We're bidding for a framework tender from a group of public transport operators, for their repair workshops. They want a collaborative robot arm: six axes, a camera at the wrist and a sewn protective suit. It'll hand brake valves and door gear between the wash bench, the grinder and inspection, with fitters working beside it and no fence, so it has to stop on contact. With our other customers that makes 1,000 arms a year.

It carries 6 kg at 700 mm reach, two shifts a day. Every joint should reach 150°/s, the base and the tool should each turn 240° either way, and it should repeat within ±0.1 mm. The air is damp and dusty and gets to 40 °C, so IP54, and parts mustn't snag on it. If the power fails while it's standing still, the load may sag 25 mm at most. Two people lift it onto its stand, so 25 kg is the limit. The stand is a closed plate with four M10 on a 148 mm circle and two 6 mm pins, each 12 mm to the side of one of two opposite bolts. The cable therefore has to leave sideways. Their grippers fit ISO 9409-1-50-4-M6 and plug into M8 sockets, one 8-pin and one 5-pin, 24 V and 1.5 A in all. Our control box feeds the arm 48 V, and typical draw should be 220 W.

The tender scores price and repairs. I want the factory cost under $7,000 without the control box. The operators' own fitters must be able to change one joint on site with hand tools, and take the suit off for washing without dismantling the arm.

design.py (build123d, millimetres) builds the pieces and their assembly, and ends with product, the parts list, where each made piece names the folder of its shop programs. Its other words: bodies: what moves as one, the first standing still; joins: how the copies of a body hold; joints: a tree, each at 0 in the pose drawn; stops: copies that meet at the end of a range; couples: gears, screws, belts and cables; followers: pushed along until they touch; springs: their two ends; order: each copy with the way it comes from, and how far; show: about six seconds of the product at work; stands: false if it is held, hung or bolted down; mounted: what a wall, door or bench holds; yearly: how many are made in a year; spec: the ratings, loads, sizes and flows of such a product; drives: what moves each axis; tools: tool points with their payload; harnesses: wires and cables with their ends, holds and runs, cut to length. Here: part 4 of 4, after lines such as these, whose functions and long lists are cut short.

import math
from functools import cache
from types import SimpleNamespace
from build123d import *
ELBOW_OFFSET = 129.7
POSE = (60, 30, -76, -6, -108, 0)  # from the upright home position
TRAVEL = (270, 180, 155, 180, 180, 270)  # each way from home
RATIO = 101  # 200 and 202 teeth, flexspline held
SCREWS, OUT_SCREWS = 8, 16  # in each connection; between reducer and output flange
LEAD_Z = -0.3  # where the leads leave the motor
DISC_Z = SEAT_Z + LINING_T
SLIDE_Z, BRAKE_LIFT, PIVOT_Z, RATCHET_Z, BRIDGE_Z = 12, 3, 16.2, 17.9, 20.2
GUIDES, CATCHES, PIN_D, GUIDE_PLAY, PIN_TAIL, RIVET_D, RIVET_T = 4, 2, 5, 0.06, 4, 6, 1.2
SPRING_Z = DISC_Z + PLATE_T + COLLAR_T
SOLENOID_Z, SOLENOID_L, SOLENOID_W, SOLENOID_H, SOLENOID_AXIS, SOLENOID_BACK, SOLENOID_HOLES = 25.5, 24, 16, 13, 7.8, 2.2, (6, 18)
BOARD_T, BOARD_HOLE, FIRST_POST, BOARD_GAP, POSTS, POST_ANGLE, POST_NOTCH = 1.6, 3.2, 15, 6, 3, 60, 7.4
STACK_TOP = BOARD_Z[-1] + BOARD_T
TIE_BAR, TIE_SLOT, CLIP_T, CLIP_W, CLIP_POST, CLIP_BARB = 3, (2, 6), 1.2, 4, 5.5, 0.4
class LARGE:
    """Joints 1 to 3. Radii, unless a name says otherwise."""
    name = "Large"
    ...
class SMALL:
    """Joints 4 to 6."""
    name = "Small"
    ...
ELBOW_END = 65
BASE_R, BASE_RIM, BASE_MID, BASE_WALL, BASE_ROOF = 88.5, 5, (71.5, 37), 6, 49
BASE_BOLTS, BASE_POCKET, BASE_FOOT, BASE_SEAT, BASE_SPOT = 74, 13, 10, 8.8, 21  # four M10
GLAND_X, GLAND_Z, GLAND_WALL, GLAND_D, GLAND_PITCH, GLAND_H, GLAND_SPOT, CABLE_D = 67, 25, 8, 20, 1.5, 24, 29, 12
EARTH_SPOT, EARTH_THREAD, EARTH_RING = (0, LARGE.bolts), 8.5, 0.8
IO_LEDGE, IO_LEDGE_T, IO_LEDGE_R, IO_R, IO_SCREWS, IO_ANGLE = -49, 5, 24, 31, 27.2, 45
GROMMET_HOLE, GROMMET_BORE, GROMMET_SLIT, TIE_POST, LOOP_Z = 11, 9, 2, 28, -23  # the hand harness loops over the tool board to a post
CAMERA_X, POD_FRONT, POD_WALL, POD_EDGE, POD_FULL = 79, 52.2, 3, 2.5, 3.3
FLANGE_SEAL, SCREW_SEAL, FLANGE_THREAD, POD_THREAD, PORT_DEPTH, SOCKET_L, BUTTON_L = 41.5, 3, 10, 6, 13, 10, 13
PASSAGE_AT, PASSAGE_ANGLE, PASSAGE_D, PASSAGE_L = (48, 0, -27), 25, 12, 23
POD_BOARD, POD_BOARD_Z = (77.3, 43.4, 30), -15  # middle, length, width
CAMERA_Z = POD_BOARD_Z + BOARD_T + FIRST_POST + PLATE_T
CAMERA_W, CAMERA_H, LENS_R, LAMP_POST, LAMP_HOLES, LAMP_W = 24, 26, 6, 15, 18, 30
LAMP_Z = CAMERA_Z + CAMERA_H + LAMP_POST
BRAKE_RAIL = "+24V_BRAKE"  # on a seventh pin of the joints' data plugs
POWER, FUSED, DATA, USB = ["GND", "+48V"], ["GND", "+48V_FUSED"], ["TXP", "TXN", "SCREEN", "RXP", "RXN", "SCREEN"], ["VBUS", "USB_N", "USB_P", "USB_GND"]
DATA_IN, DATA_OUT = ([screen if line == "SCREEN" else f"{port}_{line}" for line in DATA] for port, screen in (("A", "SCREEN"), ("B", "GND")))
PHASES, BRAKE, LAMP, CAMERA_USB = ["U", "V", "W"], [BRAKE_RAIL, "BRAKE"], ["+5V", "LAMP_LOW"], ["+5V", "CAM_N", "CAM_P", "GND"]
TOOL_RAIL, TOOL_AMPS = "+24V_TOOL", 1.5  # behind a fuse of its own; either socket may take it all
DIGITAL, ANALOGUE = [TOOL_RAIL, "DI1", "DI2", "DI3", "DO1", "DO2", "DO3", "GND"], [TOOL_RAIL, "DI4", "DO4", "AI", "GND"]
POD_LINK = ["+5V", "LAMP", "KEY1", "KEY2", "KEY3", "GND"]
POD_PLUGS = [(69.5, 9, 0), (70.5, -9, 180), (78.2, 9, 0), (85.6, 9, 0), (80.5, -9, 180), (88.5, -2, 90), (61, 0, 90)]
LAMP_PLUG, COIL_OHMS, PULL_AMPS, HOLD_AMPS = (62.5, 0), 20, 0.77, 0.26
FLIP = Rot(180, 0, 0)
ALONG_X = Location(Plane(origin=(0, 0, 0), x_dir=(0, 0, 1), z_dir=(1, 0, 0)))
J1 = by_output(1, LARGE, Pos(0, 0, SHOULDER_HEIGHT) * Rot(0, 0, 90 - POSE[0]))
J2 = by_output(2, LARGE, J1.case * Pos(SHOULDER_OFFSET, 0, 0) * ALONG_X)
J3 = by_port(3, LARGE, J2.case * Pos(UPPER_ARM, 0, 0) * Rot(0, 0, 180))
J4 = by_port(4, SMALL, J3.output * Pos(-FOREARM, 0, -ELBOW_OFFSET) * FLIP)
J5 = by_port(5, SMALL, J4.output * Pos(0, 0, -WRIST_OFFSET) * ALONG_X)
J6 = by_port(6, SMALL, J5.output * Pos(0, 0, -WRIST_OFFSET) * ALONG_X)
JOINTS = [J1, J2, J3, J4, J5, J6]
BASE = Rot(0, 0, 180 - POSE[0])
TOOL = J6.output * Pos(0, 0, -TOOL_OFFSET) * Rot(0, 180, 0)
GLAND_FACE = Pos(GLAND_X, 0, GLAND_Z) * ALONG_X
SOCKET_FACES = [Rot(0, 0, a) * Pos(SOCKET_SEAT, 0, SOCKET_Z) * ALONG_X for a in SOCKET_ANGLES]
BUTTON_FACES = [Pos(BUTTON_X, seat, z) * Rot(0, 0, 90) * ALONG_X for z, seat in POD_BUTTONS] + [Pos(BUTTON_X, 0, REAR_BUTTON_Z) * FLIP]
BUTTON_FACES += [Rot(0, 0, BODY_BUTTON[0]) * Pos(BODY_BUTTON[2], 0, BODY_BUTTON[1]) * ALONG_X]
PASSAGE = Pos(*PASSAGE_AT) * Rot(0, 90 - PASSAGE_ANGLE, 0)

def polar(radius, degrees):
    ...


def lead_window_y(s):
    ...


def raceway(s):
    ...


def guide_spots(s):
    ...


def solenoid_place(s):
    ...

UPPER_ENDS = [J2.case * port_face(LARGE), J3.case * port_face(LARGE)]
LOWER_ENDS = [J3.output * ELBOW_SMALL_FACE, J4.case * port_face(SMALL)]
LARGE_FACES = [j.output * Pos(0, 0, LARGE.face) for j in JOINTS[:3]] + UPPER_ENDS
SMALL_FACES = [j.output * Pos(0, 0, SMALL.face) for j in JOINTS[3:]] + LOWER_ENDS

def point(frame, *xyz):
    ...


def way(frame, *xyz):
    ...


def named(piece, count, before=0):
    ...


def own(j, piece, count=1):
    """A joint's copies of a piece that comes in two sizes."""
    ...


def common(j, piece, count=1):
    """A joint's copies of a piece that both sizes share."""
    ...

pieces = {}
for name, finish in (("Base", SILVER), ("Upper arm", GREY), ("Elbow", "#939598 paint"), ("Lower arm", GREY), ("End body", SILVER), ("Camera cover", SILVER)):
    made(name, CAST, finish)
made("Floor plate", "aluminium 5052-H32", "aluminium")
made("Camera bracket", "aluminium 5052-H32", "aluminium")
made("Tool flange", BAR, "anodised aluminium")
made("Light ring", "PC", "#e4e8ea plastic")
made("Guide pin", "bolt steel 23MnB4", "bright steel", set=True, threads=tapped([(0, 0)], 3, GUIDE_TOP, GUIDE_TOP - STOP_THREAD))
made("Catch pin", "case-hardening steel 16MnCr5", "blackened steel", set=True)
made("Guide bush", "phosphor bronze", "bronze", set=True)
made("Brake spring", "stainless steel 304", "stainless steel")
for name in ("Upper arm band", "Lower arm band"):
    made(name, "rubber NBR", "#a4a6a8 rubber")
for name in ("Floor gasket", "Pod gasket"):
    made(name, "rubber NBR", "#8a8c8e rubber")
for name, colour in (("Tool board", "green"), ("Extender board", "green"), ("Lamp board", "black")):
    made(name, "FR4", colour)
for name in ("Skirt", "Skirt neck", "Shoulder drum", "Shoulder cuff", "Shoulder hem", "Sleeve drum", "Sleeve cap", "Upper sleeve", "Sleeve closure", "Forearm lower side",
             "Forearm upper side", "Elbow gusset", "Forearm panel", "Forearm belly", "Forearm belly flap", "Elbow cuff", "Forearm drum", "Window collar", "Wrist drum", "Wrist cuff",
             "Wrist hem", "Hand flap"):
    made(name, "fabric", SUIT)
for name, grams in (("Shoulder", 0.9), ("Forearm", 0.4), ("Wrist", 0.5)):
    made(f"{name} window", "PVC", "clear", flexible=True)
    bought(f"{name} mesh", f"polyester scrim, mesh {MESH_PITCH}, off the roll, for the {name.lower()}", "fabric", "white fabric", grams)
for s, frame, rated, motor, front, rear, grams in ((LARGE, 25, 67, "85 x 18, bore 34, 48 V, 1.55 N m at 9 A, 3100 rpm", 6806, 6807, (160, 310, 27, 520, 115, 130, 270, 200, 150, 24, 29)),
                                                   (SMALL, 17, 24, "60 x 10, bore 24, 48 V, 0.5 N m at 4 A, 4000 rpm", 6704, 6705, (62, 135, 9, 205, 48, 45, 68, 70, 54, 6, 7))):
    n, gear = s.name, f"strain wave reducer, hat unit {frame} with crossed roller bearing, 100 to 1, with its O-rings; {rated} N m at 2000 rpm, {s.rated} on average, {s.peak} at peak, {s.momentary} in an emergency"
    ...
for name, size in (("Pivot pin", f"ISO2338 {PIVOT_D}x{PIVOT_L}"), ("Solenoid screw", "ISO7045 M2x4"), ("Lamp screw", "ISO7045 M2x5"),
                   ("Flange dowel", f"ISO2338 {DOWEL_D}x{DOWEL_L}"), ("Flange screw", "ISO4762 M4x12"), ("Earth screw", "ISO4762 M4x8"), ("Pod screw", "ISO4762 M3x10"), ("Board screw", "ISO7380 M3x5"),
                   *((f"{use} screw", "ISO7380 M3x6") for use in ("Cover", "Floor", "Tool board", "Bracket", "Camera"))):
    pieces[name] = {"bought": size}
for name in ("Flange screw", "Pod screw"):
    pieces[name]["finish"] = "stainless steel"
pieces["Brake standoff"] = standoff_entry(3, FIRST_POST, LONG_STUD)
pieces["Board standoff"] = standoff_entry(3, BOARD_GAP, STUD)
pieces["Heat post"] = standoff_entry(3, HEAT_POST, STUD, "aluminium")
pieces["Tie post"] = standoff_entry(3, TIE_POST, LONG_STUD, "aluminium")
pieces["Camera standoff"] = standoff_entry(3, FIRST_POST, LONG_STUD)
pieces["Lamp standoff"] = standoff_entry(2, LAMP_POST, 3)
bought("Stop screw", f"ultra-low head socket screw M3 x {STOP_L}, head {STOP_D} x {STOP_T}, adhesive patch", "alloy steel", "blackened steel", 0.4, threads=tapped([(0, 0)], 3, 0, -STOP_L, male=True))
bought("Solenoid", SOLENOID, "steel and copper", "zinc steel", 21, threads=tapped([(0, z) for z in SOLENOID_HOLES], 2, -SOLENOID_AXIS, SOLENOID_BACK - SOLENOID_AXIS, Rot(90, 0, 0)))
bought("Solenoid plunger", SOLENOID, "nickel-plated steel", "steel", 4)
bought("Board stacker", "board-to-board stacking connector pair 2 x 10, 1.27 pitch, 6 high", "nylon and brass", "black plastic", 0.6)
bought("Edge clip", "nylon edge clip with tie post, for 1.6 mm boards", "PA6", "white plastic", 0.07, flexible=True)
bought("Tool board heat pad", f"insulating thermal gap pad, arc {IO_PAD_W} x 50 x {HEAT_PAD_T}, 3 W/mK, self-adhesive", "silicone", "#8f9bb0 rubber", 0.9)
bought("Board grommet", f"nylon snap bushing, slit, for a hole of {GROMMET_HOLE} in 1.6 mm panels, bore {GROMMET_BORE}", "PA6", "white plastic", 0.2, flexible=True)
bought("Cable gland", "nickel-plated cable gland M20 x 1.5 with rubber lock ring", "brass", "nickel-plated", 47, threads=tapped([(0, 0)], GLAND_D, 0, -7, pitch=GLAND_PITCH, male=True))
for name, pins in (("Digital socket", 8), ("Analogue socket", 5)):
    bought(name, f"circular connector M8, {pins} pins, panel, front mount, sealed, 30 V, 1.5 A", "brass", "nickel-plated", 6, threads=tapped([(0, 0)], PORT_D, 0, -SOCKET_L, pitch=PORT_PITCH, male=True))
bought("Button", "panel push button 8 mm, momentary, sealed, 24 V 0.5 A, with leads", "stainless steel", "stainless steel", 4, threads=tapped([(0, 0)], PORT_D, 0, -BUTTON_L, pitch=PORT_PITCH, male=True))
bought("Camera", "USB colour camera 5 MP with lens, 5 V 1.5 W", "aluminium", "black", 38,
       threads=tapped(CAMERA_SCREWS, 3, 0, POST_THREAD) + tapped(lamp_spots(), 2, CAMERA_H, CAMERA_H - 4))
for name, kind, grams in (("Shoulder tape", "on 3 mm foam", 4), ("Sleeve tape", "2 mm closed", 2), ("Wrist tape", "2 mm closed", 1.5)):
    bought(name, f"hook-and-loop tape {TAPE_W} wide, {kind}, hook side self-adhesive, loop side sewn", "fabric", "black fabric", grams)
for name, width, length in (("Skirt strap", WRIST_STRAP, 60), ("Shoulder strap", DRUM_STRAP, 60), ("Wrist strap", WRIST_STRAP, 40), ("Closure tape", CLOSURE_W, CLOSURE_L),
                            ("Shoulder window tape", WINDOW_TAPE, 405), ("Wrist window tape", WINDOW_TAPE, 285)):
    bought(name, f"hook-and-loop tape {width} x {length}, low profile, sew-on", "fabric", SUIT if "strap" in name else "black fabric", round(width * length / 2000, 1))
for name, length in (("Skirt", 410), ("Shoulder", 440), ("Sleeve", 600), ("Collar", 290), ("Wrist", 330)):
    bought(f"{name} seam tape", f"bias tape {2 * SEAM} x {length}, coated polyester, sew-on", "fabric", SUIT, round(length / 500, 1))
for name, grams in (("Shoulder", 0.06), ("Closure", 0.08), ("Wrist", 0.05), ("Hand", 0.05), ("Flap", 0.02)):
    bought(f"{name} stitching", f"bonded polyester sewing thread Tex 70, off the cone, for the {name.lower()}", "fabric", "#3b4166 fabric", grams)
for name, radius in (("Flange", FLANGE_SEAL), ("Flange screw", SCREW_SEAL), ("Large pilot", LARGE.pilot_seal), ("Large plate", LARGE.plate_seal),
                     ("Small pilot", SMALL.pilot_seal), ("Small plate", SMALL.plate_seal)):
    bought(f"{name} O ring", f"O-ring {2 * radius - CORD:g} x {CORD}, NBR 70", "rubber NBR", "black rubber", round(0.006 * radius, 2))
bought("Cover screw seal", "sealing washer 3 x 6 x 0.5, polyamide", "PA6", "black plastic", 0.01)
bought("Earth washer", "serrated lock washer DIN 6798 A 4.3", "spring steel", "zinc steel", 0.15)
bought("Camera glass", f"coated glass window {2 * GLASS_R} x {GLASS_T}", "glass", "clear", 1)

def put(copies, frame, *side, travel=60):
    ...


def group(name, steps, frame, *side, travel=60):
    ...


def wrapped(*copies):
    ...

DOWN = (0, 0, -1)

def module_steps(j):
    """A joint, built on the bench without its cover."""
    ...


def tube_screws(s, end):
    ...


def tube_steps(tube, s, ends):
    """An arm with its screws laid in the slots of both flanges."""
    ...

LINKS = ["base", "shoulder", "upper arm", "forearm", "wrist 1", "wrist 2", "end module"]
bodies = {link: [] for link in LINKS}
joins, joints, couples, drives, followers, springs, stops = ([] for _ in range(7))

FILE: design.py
for j, before, after in zip(JOINTS, LINKS, LINKS[1:]):
    s, tag = j.size, f"J{j.number}"
    one = lambda *names: [own(j, name)[0] for name in names]
    j.case_link, j.output_link = (after, before) if j.number < 3 else (before, after)
    linings = own(j, "friction ring", 2)
    bodies[j.case_link] += [
        *one("housing", "rim", "cover", "trim ring", "cover O ring", "plate O ring", "crossed rollers", "output bearing outer ring", "flexspline", "bearing plate", "rear bearing outer ring",
             "lip seal", "stator", "windings", "pressure ring", "clutch spring", "preload plate", "encoder board", "tube bush", "control board", "drive board", "heat bar", "heat pad"),
        *linings, *own(j, "reducer screw", len(s.case_angles)), *own(j, "cover standoff", 2), *own(j, "upper standoff", 2),
        *[copy for piece, count in (("Pivot pin", 2), ("Solenoid", 1), ("Solenoid screw", 2), ("Board stacker", 2), ("Brake standoff", POSTS), ("Board standoff", 2 * POSTS),
                                    ("Board screw", POSTS), ("Heat post", 2), ("Edge clip", 2), ("Cover screw", 4), ("Cover screw seal", 4)) for copy in common(j, piece, count)]]
    bodies[j.output_link] += [*one("seam band", "output flange", "cable tube", "circular spline", "output bearing inner ring", "front bearing outer ring", "wave washer", "key pin",
                                   "pilot O ring", "output encoder ring"),
                              *own(j, "output screw", OUT_SCREWS), *own(j, "joint screw", SCREWS)]
    bodies[f"{tag} slip disc"] = [*one("brake disc"), *common(j, "Guide pin", GUIDES), *common(j, "Stop screw", GUIDES), *common(j, "Brake spring", GUIDES)]
    bodies[f"{tag} catch"] = one("sliding plate") + common(j, "Catch pin", CATCHES) + common(j, "Guide bush", GUIDES)
    bodies[f"{tag} lever"] = one("brake lever")
    bodies[f"{tag} plunger"] = common(j, "Solenoid plunger")
    bodies[f"{tag} rotor"] = one("motor shaft", "rotor", "wave generator", "front bearing inner ring", "rear bearing inner ring", "ratchet", "circlip", "motor encoder ring")
    joins += [[*one(a, b), how] for a, b, how in (
        ("stator", "housing", "glue"), ("rotor", "motor shaft", "glue"), ("wave generator", "motor shaft", "press"), ("front bearing inner ring", "motor shaft", "press"),
        ("rear bearing inner ring", "motor shaft", "press"), ("rear bearing outer ring", "bearing plate", "glue"), ("lip seal", "bearing plate", "press"),
        ("cable tube", "output flange", "press"), ("circlip", "motor shaft", "snap"), ("motor encoder ring", "motor shaft", "glue"),
        ("output encoder ring", "cable tube", "glue"), ("tube bush", "encoder board", "glue"), ("heat pad", "heat bar", "glue"), ("rim", "cover", "glue"), ("trim ring", "cover", "snap"))]
    joins += [[lining, backing, "glue"] for lining, backing in zip(linings, one("housing", "pressure ring"))]
    joins += [[pin, *one(plate), how] for piece, count, plate, how in (
        ("Guide pin", GUIDES, "brake disc", "stake"), ("Catch pin", CATCHES, "sliding plate", "stake"), ("Guide bush", GUIDES, "sliding plate", "stake"),
        ("Pivot pin", 2, "preload plate", "press")) for pin in common(j, piece, count)]
    # A stacker's upper half is soldered to the board above and plugs into the lower; the pair is drawn as one block
    joins += [[stacker, board, "solder"] for stacker, board in zip(common(j, "Board stacker", 2), one("encoder board", "control board"))]
    joins += [[clip, *one("drive board"), "snap"] for clip in common(j, "Edge clip", 2)]
    axis = {"type": "hinge", "at": point(j.case, 0, 0, raceway(s)[0][1]), "axis": way(j.case, 0, 0, 1)}
    joints += [{"name": tag, "on": before, "moves": after, **axis, "range": [side * TRAVEL[j.number - 1] - POSE[j.number - 1] for side in (-1, 1)]},
               {"name": f"{tag} rotor", "on": j.case_link, "moves": f"{tag} rotor", **axis},
               {"name": f"{tag} brake slip", "on": j.case_link, "moves": f"{tag} slip disc", **axis, "at": point(j.case, 0, 0, DISC_Z), "holds_by": linings[1:] + one("brake disc")}]
    lift = {**axis, "type": "slide", "range": [0, BRAKE_LIFT]}  # without current the springs lift plate, lever and plunger
    joints += [{"name": f"{tag} brake", "on": j.case_link, "moves": f"{tag} plunger", **lift, "at": point(j.brake * solenoid_place(s), 0, 0, SOLENOID_L / 2)},
               {"name": f"{tag} brake lever", "type": "hinge", "on": j.case_link, "moves": f"{tag} lever", "at": point(j.brake, s.pivot_x, 0, PIVOT_Z),
                "axis": way(j.brake, 0, -1, 0), "range": [0, round(math.degrees(math.asin(BRAKE_LIFT / -s.pivot_x)), 2)]},
               {"name": f"{tag} brake catch", "on": f"{tag} slip disc", "moves": f"{tag} catch", **lift, "at": point(j.case, 0, 0, SLIDE_Z)}]
    followers += [{"joint": f"{tag} brake lever", "between": one("brake lever") + common(j, "Solenoid plunger"), "toward": 1},
                  {"joint": f"{tag} brake catch", "between": one("sliding plate", "brake lever"), "toward": 1}]
    stops.append({"joint": f"{tag} brake catch", "at": BRAKE_LIFT, "between": [common(j, piece, GUIDES)[0] for piece in ("Guide bush", "Stop screw")]})
    springs += [{"copy": spring, "from": [f"{tag} slip disc", point(j.brake, *spot, SPRING_Z)], "to": [f"{tag} catch", point(j.brake, *spot, SLIDE_Z)]}
                for spring, spot in zip(common(j, "Brake spring", GUIDES), guide_spots(s))]
    couples.append({"follows": f"{tag} rotor", "drive": tag, "ratio": -RATIO if j.number < 3 else RATIO, "between": one("wave generator", "circular spline"), "unit": True})
    drives.append({"joint": tag, "by": one("stator", "rotor"), "rated": s.rated, "peak": s.peak, "speed": s.speed, "brake": True})

bodies["base"] += ["Base-1", "Floor gasket-1", "Floor plate-1", *named("Floor screw", 4), "Cable gland-1", "Earth washer-1", "Earth screw-1", "Skirt-1"]
bodies["upper arm"] += ["Upper arm-1", *named("Upper arm band", 2), *tube_screws(LARGE, 0), *tube_screws(LARGE, 1), *named("Large key pin", 2, 3), *named("Large pilot O ring", 2, 3)]
bodies["forearm"] += ["Elbow-1", "Lower arm-1", *named("Lower arm band", 2), *tube_screws(SMALL, 0), *tube_screws(SMALL, 1), *named("Small key pin", 2, 3),
                      *named("Small pilot O ring", 2, 3)]
bodies["end module"] += [copy for piece, count in (
    ("End body", 1), ("Tool flange", 1), ("Flange dowel", 2), ("Flange screw", 4), ("Flange O ring", 1), ("Flange screw O ring", 4),
    ("Light ring", 1), ("Tool board heat pad", 3), ("Tool board", 1), ("Tool board screw", 2), ("Tie post", 1), ("Board grommet", 1), ("Digital socket", 1), ("Analogue socket", 1),
    ("Button", 4), ("Extender board", 1), ("Camera standoff", 4), ("Camera bracket", 1), ("Bracket screw", 4), ("Camera", 1), ("Camera screw", 3), ("Lamp standoff", 4),
    ("Lamp board", 1), ("Lamp screw", 4), ("Pod gasket", 1), ("Camera cover", 1), ("Camera glass", 1), ("Pod screw", 3)) for copy in named(piece, count)]

joins += [[pin, piece, "press"] for pin, piece in zip(named("Large key pin", 5) + named("Small key pin", 5), (
    "Base-1", "Large housing-1", "Elbow-1", "Large housing-2", "Large housing-3", "Small housing-2", "Small housing-3", "End body-1", "Elbow-1", "Small housing-1"))]
joins += [[pin, "End body-1", "press"] for pin in named("Flange dowel", 2)]
joins += [[pad, "End body-1", "glue"] for pad in named("Tool board heat pad", 3)]
joins += [["Camera glass-1", "Camera cover-1", "glue"], ["Light ring-1", "End body-1", "glue"], ["Board grommet-1", "Tool board-1", "snap"]]
TAPES = ["Shoulder tape-1", *named("Sleeve tape", 2), *named("Wrist tape", 3)]
for j, tape in zip(JOINTS, TAPES):
    bodies[j.case_link].append(tape)
    joins.append([tape, *own(j, "housing"), "glue"])
# Each piece of the suit, and what it is sewn to. The hook side and the loop side of a tape or strap part, and are drawn as one strip
SEWN = {"base": [("Skirt seam tape-1", "Skirt-1"), ("Skirt neck-1", "Skirt-1", "Skirt seam tape-1"), ("Skirt strap-1", "Skirt-1")],
        "shoulder": [("Shoulder drum-1", "Shoulder tape-1"), ("Shoulder seam tape-1", "Shoulder drum-1"), ("Shoulder cuff-1", "Shoulder drum-1", "Shoulder seam tape-1"),
                     ("Shoulder hem-1", "Shoulder drum-1"), *[(row, "Shoulder hem-1") for row in named("Shoulder stitching", 2)], ("Shoulder strap-1", "Shoulder drum-1"),
                     ("Shoulder window tape-1", "Shoulder drum-1"), ("Shoulder mesh-1", "Shoulder window-1"), ("Shoulder window-1", "Shoulder window tape-1")],
        "wrist 2": [("Wrist drum-2", "Wrist tape-3"), ("Wrist seam tape-2", "Wrist drum-2"), ("Wrist cuff-2", "Wrist drum-2", "Wrist seam tape-2"), ("Hand flap-1", "Wrist cuff-2"),
                    *[(row, "Hand flap-1") for row in named("Flap stitching", 2)], ("Hand stitching-1", "Wrist drum-2"), ("Wrist strap-2", "Wrist drum-2"),
                    ("Wrist window tape-2", "Wrist drum-2"), ("Wrist mesh-2", "Wrist window-2"), ("Wrist window-2", "Wrist window tape-2")],
        "wrist 1": [("Wrist drum-1", "Wrist tape-2"), ("Wrist seam tape-1", "Wrist drum-1"), ("Wrist cuff-1", "Wrist drum-1", "Wrist seam tape-1"), ("Wrist hem-1", "Wrist drum-1"),
                    *[(row, "Wrist hem-1") for row in named("Wrist stitching", 2)], ("Wrist strap-1", "Wrist drum-1"),
                    ("Wrist window tape-1", "Wrist drum-1"), ("Wrist mesh-1", "Wrist window-1"), ("Wrist window-1", "Wrist window tape-1")],
        "forearm": [("Forearm drum-1", "Wrist tape-1"), ("Forearm panel-1", "Forearm drum-1"), ("Forearm belly-1", "Forearm drum-1"), ("Forearm belly flap-1", "Forearm drum-1"),
                    ("Forearm lower side-1", "Forearm panel-1", "Forearm belly-1", "Forearm drum-1"), ("Forearm upper side-1", "Forearm panel-1", "Forearm belly flap-1", "Forearm drum-1"),
                    ("Elbow gusset-1", "Forearm panel-1", "Forearm belly-1", "Forearm belly flap-1", "Forearm lower side-1", "Forearm upper side-1"),
                    ("Elbow cuff-1", "Forearm belly-1", "Forearm belly flap-1"), ("Closure tape-2", "Forearm belly-1", "Forearm belly flap-1"), ("Sleeve closure-2", "Closure tape-2"),
                    ("Closure stitching-2", "Sleeve closure-2"), ("Collar seam tape-1", "Forearm drum-1"), ("Window collar-1", "Forearm drum-1", "Collar seam tape-1"),
                    ("Forearm mesh-1", "Forearm window-1"), ("Forearm window-1", "Window collar-1")],
        "upper arm": [("Sleeve drum-1", "Sleeve tape-1"), ("Sleeve drum-2", "Sleeve tape-2"), ("Sleeve cap-1", "Sleeve drum-1"), ("Sleeve cap-2", "Sleeve drum-2"),
                      ("Sleeve seam tape-1", "Sleeve drum-1"), ("Sleeve seam tape-2", "Sleeve drum-2"), ("Upper sleeve-1", *named("Sleeve drum", 2), *named("Sleeve seam tape", 2)),
                      ("Closure tape-1", "Upper sleeve-1"), ("Sleeve closure-1", "Closure tape-1"), ("Closure stitching-1", "Sleeve closure-1")]}
joins.append(["Skirt-1", "Base-1", "rests"])
for link, seams in SEWN.items():
    bodies[link] += [seam[0] for seam in seams]
    joins += [[piece, onto, "sew"] for piece, *others in seams for onto in others]


def connect(pin, face, name, steps, onto_flange=False):
    """Key pin and O-ring into the tapped side, then the next unit: it sits flat on its face, the screws' tips in the lead holes, before a spanner starts them."""
    key = put([pin, pin.replace("key pin", "pilot O ring")], face, travel=15)
    if onto_flange:
        return group(name, steps + [key], face, *DOWN, travel=40)
    return [key, *group(name, steps, face, travel=40)]


camera_steps = [{"put": ["Camera-1"]}, put(["Camera bracket-1"], TOOL, *DOWN), put(named("Camera screw", 3), TOOL, *DOWN)]
end_steps = [{"put": ["End body-1"]}, put(named("Flange dowel", 2), TOOL, travel=15), put(named("Tool board heat pad", 3), TOOL),
             put(["Tool board-1"], TOOL), put([*named("Tool board screw", 2), "Tie post-1"], TOOL), put(["Board grommet-1"], TOOL),
             *[put([copy], TOOL * face, travel=30) for copy, face in zip(["Digital socket-1", "Analogue socket-1", *named("Button", 4)], SOCKET_FACES + BUTTON_FACES)],
             put(["Extender board-1"], TOOL), put(named("Camera standoff", 4), TOOL)]
pod_steps = [*group("camera", camera_steps, TOOL), put(named("Bracket screw", 4), TOOL), put(named("Lamp standoff", 4), TOOL), put(["Lamp board-1"], TOOL), put(named("Lamp screw", 4), TOOL),
             put(["Pod gasket-1"], TOOL, travel=80), *group("camera cover", [{"put": ["Camera cover-1"]}, put(["Camera glass-1"], TOOL)], TOOL, travel=80), put(named("Pod screw", 3), TOOL, travel=80)]
order = [{"put": ["Base-1"]}, put(["Cable gland-1"], BASE * GLAND_FACE, travel=40), put(["Earth washer-1"], BASE, *DOWN), put(["Earth screw-1"], BASE, *DOWN),
         *connect("Large key pin-1", LARGE_FACES[0], "J1", module_steps(J1)),
         *connect("Large key pin-2", LARGE_FACES[1], "J2", module_steps(J2)),
         *connect("Large key pin-4", UPPER_ENDS[0], "upper arm", tube_steps("Upper arm-1", LARGE, UPPER_ENDS)),
         *connect("Large key pin-5", UPPER_ENDS[1], "J3", module_steps(J3), True),
         *connect("Large key pin-3", LARGE_FACES[2], "elbow", [{"put": ["Elbow-1"]}], True),
         *connect("Small key pin-4", LOWER_ENDS[0], "lower arm", tube_steps("Lower arm-1", SMALL, LOWER_ENDS)),
         *connect("Small key pin-5", LOWER_ENDS[1], "J4", module_steps(J4), True),
         *connect("Small key pin-1", SMALL_FACES[0], "J5", module_steps(J5), True),
         *connect("Small key pin-2", SMALL_FACES[1], "J6", module_steps(J6), True),
         *connect("Small key pin-3", SMALL_FACES[2], "end module", end_steps, True), *pod_steps,
         put(["Light ring-1"], TOOL, travel=80), *group("tool flange", [{"put": ["Tool flange-1"]}, put(["Flange O ring-1", *named("Flange screw O ring", 4)], TOOL, *DOWN, travel=10)], TOOL, travel=80),
         put(named("Flange screw", 4), TOOL, travel=80), put(["Floor gasket-1"], BASE, *DOWN, travel=20),
         put(["Floor plate-1"], BASE, *DOWN, travel=20), put(named("Floor screw", 4), BASE, *DOWN, travel=20)]
for j in JOINTS:
    order += [put(own(j, "cover O ring"), j.case, travel=80), *group(f"J{j.number} cover", [{"put": own(j, "rim")}, put(own(j, "cover"), j.case)], j.case, travel=80),
              put(common(j, "Cover screw seal", 4), j.case, travel=20), put(common(j, "Cover screw", 4), j.case, travel=20), put(own(j, "trim ring"), j.case, travel=20),
              *wrapped(*own(j, "seam band"))]
order += wrapped(*named("Upper arm band", 2), *named("Lower arm band", 2), *TAPES, "Skirt-1")
OPEN_PANELS = {copy: side for copies, *side in (  # they come sewn into their sections
    (("Shoulder mesh-1", "Shoulder window-1"), J1.case), (named("Sleeve cap", 2), J2.case), (("Forearm panel-1", "Forearm mesh-1", "Forearm window-1"), J4.case),
    (("Wrist mesh-1", "Wrist window-1"), J5.case), (("Wrist mesh-2", "Wrist window-2"), J6.case), (["Forearm belly-1", "Forearm lower side-1"], J3.output, 0, 1, 0),
    (["Forearm belly flap-1", "Forearm upper side-1"], J3.output, 0, -1, 0), (["Elbow gusset-1"], J3.output, 1, 0, 0)) for copy in copies}
for copy, *_ in [seam for seams in SEWN.values() for seam in seams]:
    order += [put([copy], *OPEN_PANELS[copy], travel=20)] if copy in OPEN_PANELS else wrapped(copy)


# ---------------------------------------------------------------- wiring
# Rails
#   48 V   control box, through the base cable: 10 A as far as joint 4 (AWG16); a 5 A fuse on each small drive board guards the thinner wire beyond, a 2 A fuse the tool board
#   12 V   gate drivers, 0.2 A, and 5 V for logic and encoders, 0.7 A: a converter for each on every drive board; 3.3 V: a regulator beside each processor
#   24 V   brakes: a rail of its own from the control box's safety relay, fused at 1 A, from joint to joint in the data plugs (AWG26); the motors cannot feed it
#   24 V   tool sockets, 1.5 A, and 5 V for camera and lamp, 0.8 A: converters on the tool board; the sockets have a fast 2 A fuse of their own, in a holder
# Consumers
#   motor      three-phase bridge on its joint's drive board, plug J7; 9 A rated and 13 A peak in the large joints, 4 A and 5.5 A in the small
#   brake      current regulator, switch and diode on the drive board, plug J8: 0.77 A for 0.1 s, one joint after another, then 0.26 A, 1.4 W; without current the springs set it
#   encoders   two read heads and the store for the joint's turn on the encoder board, through the board stackers to the control board
#   data       real-time Ethernet from joint to joint and on to the tool board, two screened pairs; the camera's USB on a third, with its own ground
#              and an isolating repeater in joints 1 to 3 and in the pod
#   sockets    four inputs, four outputs and one analogue input on the tool board; buttons and lamp: tool board, through the extender board
#   stop       category 1, from the button on the hand controller: the drives slow the arm, then two timed relays in the control box cut the 48 V and the brake rail,
#              and the brakes set whatever the processors do. A loss of mains or a fault in a joint starts the same stop; the box buffers the brake rail until its end
COLOURS = ["white", "brown", "green", "yellow", "grey", "pink", "blue", "red"]
USES = ("power", "data", "camera")
SIGNAL, PAIR, PAIR_D, TIE_RISE = "AWG28 PTFE", "2x0.05 screened twisted pair FEP robot cable", 1.3, (CLIP_POST + CLIP_T) / 2
RAIL_WIRE, RAIL_AMPS, REPEATER_AMPS = "AWG26 PTFE flex orange", 0.5, 0.07
harnesses = []


def plug(board, number, **more):
    return {"board": board, "ref": f"J{number}", **more}


def leads(copy, frame, pitch, row=(1, 0, 0)):
    """A unit that comes with its wires, which leave along the frame's z."""
    return {"on": copy, "by": "lead", "at": point(frame, 0, 0, 0), "out": way(frame, 0, 0, 1), "row": way(frame, *row), "pitch": pitch}


def through(frame, *points):
    return [point(frame, *p) for p in points]


def run(start, length, points, end, cover=None):
    return {"via": [start, length, *points, end], **({"cover": cover} if cover else {})}


def lead(name, after, start, end, length, points, nets, size=SIGNAL, amps=0.05, colours=COLOURS):
    harnesses.append({"name": name, "after": after, "ends": {"a": start, "b": end}, "runs": [run("a", length, points, "b", "twisted")],
                      "wires": [[net, f"a.{k + 1}", f"b.{k + 1}", f"{size} {colour}", amps if net[0] in "+GUVW" else 0.05] for k, (net, colour) in enumerate(zip(nets, colours))]})


def arch(start, end, top):
    return [(start[0] + (end[0] - start[0]) * share, start[1] + (end[1] - start[1]) * share, top) for share in (0.25, 0.75)]

def fan(j, inward, power=None):
    """One end of an arm harness under a joint's cover: the tie above the drive board, three plugs, and the way from the tie to the outside."""
    s, tag, board, in_tube = j.size, f"J{j.number}", own(j, "drive board")[0], inward == (j.number < 3)
    spots, lengths = (s.inlets, s.inlet_leads) if inward else (s.outlets, s.outlet_leads)
    lengths = (power or lengths[0], *lengths[1:])
    x, clip = (1 - s.tube_bore if in_tube else s.board_notch) + CLIP_T + s.bundle / 2, common(j, "Edge clip", 2)[not in_tube]
    ways = [arch((x, 0), spot, STACK_TOP + (19 if s is LARGE else 12.5)) for spot in spots]
    ways[0] = arch((x, 0), spots[0], STACK_TOP + 27) if s is LARGE else [(x - 1.5, spots[0][1] / 2, STACK_TOP + 9)]
    side = [(x + 1, 0, 30), (s.seat + 6, 0, 11), (s.port - 3, 0, 3)]
    nets = (POWER, USB) if inward else (POWER, CAMERA_USB) if s is LARGE else (FUSED, USB)
    return SimpleNamespace(
        tag=tag, data=(DATA_IN if inward else DATA_OUT) + [BRAKE_RAIL], power=nets[0], usb=nets[1],
        holds={tag: {"tie": clip, "at": point(j.case, x, 0, STACK_TOP + TIE_RISE), "along": way(j.case, 0, 0, 1)}},
        ends={f"{tag} {use}": plug(board, k + (1 if inward else 4), keyed="colour and length of the lead", fitted_in_place=s is SMALL and in_tube and k == 0) for k, use in enumerate(USES)},
        runs=[run(tag, length, through(j.case, *points), f"{tag} {use}") for use, points, length in zip(USES, ways, lengths)],
        out=through(j.case, *([(-1, 0, 10), (0, 0, s.floor_z), (0, 0, s.face + 10)] if in_tube else side)))


def link(first, second):
    return first if first == second else f"{first}>{second}"


def screened_pair(start, end, nets, pin_a, pin_b, colours):
    """Two cores, and the spiral screen's drain on the pin beside them."""
    return {"kind": PAIR, "d": PAIR_D, "from": start, "to": end,
            "cores": [[net, str(pin_a + k), str(pin_b + k), colour, REPEATER_AMPS if USB[3] in net else 0.02] for k, (net, colour) in enumerate(zip(nets, [*colours, "screen"]))]}


def arm_harness(name, after, a, length, points, b, gauge, amps):
    """Wires and pairs lie side by side in a loose braid, which keeps them off the cable tube: each twists about its own axis only."""
    wires = [[link(a.power[k], b.power[k]), f"{a.tag} power.{k + 1}", f"{b.tag} power.{k + 1}", f"{gauge} PTFE flex {colour}", amps] for k, colour in enumerate(("black", "red"))]
    wires.append([link(a.usb[0], b.usb[0]), f"{a.tag} camera.1", f"{b.tag} camera.1", f"{SIGNAL} flex pink", REPEATER_AMPS])
    if BRAKE_RAIL in b.data:
        wires.append([BRAKE_RAIL, f"{a.tag} data.7", f"{b.tag} data.7", RAIL_WIRE, RAIL_AMPS])
    pairs = [screened_pair(f"{a.tag} data", f"{b.tag} data", list(map(link, a.data[i:], b.data[3 - i:])), i + 1, 4 - i, COLOURS[i:i + 2]) for i in (0, 3)]
    pairs.append(screened_pair(f"{a.tag} camera", f"{b.tag} camera", list(map(link, a.usb[1:], b.usb[1:])), 2, 2, ("white", "green")))
    harnesses.append({"name": name, "after": after, "ends": {**a.ends, **b.ends}, "holds": {**a.holds, **b.holds}, "wires": wires, "cables": pairs,
                      "runs": [*a.runs, run(a.tag, length, a.out + points + b.out[::-1], b.tag, "braid"), *b.runs]})
    return harnesses[-1]


def round_the_board(number, *before):
    """The way from behind the extender board, past its edge, to one of its plugs."""
    x, y, _ = POD_PLUGS[number - 1]
    edge = math.copysign(POD_BOARD[2] / 2 + 2.8, y)
    return through(TOOL, *before, (x, edge, POD_BOARD_Z - 3), (x, edge, POD_BOARD_Z + 9), (x, (y + edge) / 2, POD_BOARD_Z + 13.5))


# The base cable runs on for 3 m to its plug at the control box, which holds the fuses and the braking resistor; it is cut short
entry = BASE * GLAND_FACE
inlet = SimpleNamespace(
    tag="jacket", data=DATA + [BRAKE_RAIL], power=POWER, usb=USB, out=through(BASE, (22, -12, 22), (-5, -36, 18), (-36, -14, 18), (-27, 22, 24), (-2, 17, 40), (0, 2, 62)),
    ends={"box": {"by": "open", "at": point(BASE, 396, 0, 41), "out": way(BASE, -1, 0, 0.12)}, "jacket": {"by": "strip", "at": point(entry, 0, 0, -20), "along": way(entry, *DOWN)},
          "earth": {"on": "Earth screw-1", "by": "ring M4", "at": point(BASE, *EARTH_SPOT, BASE_ROOF), "out": way(BASE, 0.5, -1, 0), "row": [0, 0, -1]}},
    holds={"gland": {"by": "Cable gland-1", "at": point(entry, 0, 0, 9), "along": way(entry, *DOWN)}},
    runs=[["box", 322, *through(BASE, (340, 0, 46), (286, 0, 47), (209, 0, 41), (150, 0, 31)), "gland", 29, "jacket"], ["jacket", 70, *through(BASE, (28, 8, 32)), "earth"]])
base_cable = arm_harness("Base cable", "@J1", inlet, 350, [], fan(J1, True), LARGE.gauge, LARGE.bus_amps)
base_cable["wires"].append(["PE", "", "earth.1", f"{LARGE.gauge} PTFE green-yellow", 0])
cores = []
for wire in base_cable["wires"]:
    cores.append((wire[0], f"{wire[3].split()[-1]} {1.5 if LARGE.gauge in wire[3] else 0.25} mm2", wire[4]))
    wire[1] = f"jacket.{len(cores)}"
for pair in base_cable["cables"]:
    for core in pair["cores"]:
        cores.append((core[0], f"{core[3]} {0.25 if core[0] == USB[3] else 0.05} mm2", core[4]))
        pair["from"], core[1] = "jacket", str(len(cores))
base_cable["cables"].append({"kind": "3x1.5 + 3x0.25 + 8x0.05 PUR cable with screened pairs", "d": CABLE_D, "from": "box", "to": "jacket",
                             "cores": [[net.split(">")[0], str(k + 1), str(k + 1), *rest] for k, (net, *rest) in enumerate(cores)]})

arm_harness("Shoulder harness", "@J2", fan(J1, False), 190, [], fan(J2, True), LARGE.gauge, LARGE.bus_amps - 1)
arm_harness("Upper arm harness", "@J3", fan(J2, False), 315, [], fan(J3, True, 75), LARGE.gauge, LARGE.bus_amps - 3)  # tied at its ends only, so it can be drawn out
arm_harness("Forearm harness", "@J4", fan(J3, False, 65), 480, through(J3.output, (-15, 0, 15 - ELBOW_OFFSET), (-ELBOW_END, 0, -ELBOW_OFFSET)),
            fan(J4, True), LARGE.gauge, SMALL.bus_amps)
arm_harness("First wrist harness", "@J5", fan(J4, False), 160, [], fan(J5, True), SMALL.gauge, SMALL.bus_amps - 1)
arm_harness("Second wrist harness", "@J6", fan(J5, False), 160, [], fan(J6, True), SMALL.gauge, SMALL.bus_amps - 2)

tool_tie, over_plugs = TOOL * Rot(0, 0, IO_ANGLE) * Pos(IO_SCREWS - 2.8 - SMALL.bundle / 2, 0, LOOP_Z), IO_LEDGE + 17
passage = lambda y: through(TOOL * PASSAGE, (0, y, -PASSAGE_L), (0, y, 5))
hand = SimpleNamespace(
    tag="tool", data=DATA_IN, power=FUSED, usb=USB,
    out=through(TOOL, *[(*polar(20.5, angle), LOOP_Z) for angle in (95, 145, 195, 245)], (6, -14, LOOP_Z - 3), (3, -3, LOOP_Z - 13), (0, 0, IO_LEDGE)),
    ends={"tool power": plug("Tool board-1", 1), "tool data": plug("Tool board-1", 2, keyed="colour of the lead"), "tool camera": plug("Extender board-1", 1)},
    holds={"tool": {"tie": "Tie post-1", "at": point(tool_tie, 0, 0, 0), "along": way(tool_tie, 0, -1, 0)}},
    runs=[run("tool", 38, through(TOOL, (20, 4, LOOP_Z + 1), (14, -2, LOOP_Z - 1)), "tool power"), run("tool", 90, through(TOOL, (24, 4, LOOP_Z), (20, -2, LOOP_Z - 3), (17.5, 4, LOOP_Z - 6)), "tool data"),
          run("tool", 115, through(TOOL, (21, 6, LOOP_Z - 5)) + passage(2) + round_the_board(1, (63, 9, -27)), "tool camera")])
arm_harness("Hand harness", "@end module", fan(J6, False), 235, [], hand, "AWG22", 1)

for j in JOINTS:
    s, board, y = j.size, own(j, "drive board")[0], lead_window_y(j.size)
    outlet = j.case * Pos(math.sqrt((s.stator - s.stator_rim) ** 2 - y * y), y, LEAD_Z) * ALONG_X
    lead(f"J{j.number} motor leads", board, leads(*own(j, "windings"), outlet, 2.1 if s is LARGE else 1.5, (0, 1, 0)), plug(board, 7, fitted_in_place=True), s.motor_lead,
         through(j.case, (s.seat, y, 0), (s.seat + 4.5, y, 7), (s.board_notch + 7, y - 0.5, 28), (s.board_notch + 3, y, STACK_TOP + 1)), PHASES, f"{s.gauge} PTFE", s.motor_amps,
         ("red", "white", "black"))
    outlet = Rot(0, 0, s.brake_turn) * solenoid_place(s) * Pos(math.copysign(5.5, s.brake_plug[0]), -2, SOLENOID_L)
    lead(f"J{j.number} brake leads", board, leads(*common(j, "Solenoid"), j.case * outlet, 1), plug(board, 8), s.brake_lead,
         through(j.case, *arch(tuple(outlet.position), s.brake_plug, STACK_TOP + 12.5)), BRAKE, amps=HOLD_AMPS, colours=("red", "blue"))

back = lambda copy, face, depth: leads(copy, TOOL * face * Pos(0, 0, -depth) * FLIP, 0.95, (0, 1, 0))
lead("Digital socket leads", "Button-4", back("Digital socket-1", SOCKET_FACES[0], SOCKET_L), plug("Tool board-1", 3, fitted_in_place=True), 29,
     through(TOOL, (0, 23, over_plugs - 5), (1, 18, over_plugs)), DIGITAL, "AWG26 PTFE", TOOL_AMPS)
lead("Analogue socket leads", "Button-4", back("Analogue socket-1", SOCKET_FACES[1], SOCKET_L), plug("Tool board-1", 4, fitted_in_place=True), 29,
     through(TOOL, (-15, 14, over_plugs - 5), (-15, 8, over_plugs - 2)), ANALOGUE, "AWG26 PTFE", TOOL_AMPS)
lead("Gripper button leads", "Button-4", back("Button-4", BUTTON_FACES[3], BUTTON_L), plug("Tool board-1", 5), 23, through(TOOL, (7, -16, over_plugs - 2)), ["KEY4", "GND"])
for k, (use, length, turn) in enumerate((("Guiding", 50, (76, 14, -28)), ("Point", 75, (80, 8, -45)), ("Vision", 70, (78, -9, -36)))):
    lead(f"{use} button leads", "Camera standoff-4", back(f"Button-{k + 1}", BUTTON_FACES[k], BUTTON_L), plug("Extender board-1", k + 3, keyed="length of the lead"), length,
         round_the_board(k + 3, turn), [f"KEY{k + 1}", "GND"])
lead("Pod link", "Camera standoff-4", plug("Tool board-1", 6), plug("Extender board-1", 2), 95, passage(-2)[1:] + round_the_board(2, (63, -9, -27)), POD_LINK, amps=0.5)
lead("Camera lead", "Bracket screw-4", leads("Camera-1", TOOL * Pos(CAMERA_X + 8, -CAMERA_W / 2, CAMERA_Z + 8) * Rot(90, 0, 0), 0.9), plug("Extender board-1", 6, keyed="length of the lead"), 40,
     through(TOOL, (87, -21, CAMERA_Z + 2), (88, -12, CAMERA_Z - 5)), CAMERA_USB, amps=0.3)
lead("Lamp lead", "Lamp screw-4", plug("Extender board-1", 7, keyed="length of the lead"), plug("Lamp board-1", 1), 56,
     through(TOOL, (56, 0, CAMERA_Z - 4.5), (52.5, 0, CAMERA_Z + 1), (60, 0, LAMP_Z - 16)), [LAMP[0], f"{LAMP[1]}>GND"], amps=0.1, colours=("red", "black"))

product = {
    "name": "Six-axis collaborative robot arm with wrist camera, in a protective suit",
    "yearly": 1000,
    "pieces": pieces,
    "bodies": bodies,
    "joins": joins,
    "joints": joints,
    "couples": couples,
    "followers": followers,
    "springs": springs,
    "stops": stops,
    "drives": drives,
    "tools": [{"on": "Tool flange-1", "at": point(TOOL, 0, 0, 0), "payload_kg": 6}],
    "harnesses": harnesses,
    "order": order,
    "stands": False,
    "mounted": ["Base-1"],
    "show": [
        {"move": {"J1": -25, "J2": -45, "J3": -10, "J4": 17, "J5": 18, "J6": 0}, "seconds": 1.2},
        {"move": {"J1": -25, "J2": -65, "J3": -20, "J4": -35, "J5": 18, "J6": -100}, "seconds": 1},
        {"move": {"J1": 45, "J2": -35, "J3": 5, "J4": 20, "J5": 70, "J6": 40}, "seconds": 1.2},
        {"move": {"J1": 115, "J2": -65, "J3": -20, "J4": -35, "J5": 18, "J6": 180}, "seconds": 1.3},
        {"move": {"J1": 0, "J2": 0, "J3": 0, "J4": 0, "J5": 0, "J6": 0}, "seconds": 1.5},
    ],
    "spec": {
        "grams": 22100 + 400,
        "volts": 48, "watts": 220, "ip": 54,
        "mates": [["Tool flange-1", "PCD 50"], ["Base-1", f"PCD {2 * BASE_BOLTS}"]],
    },
}
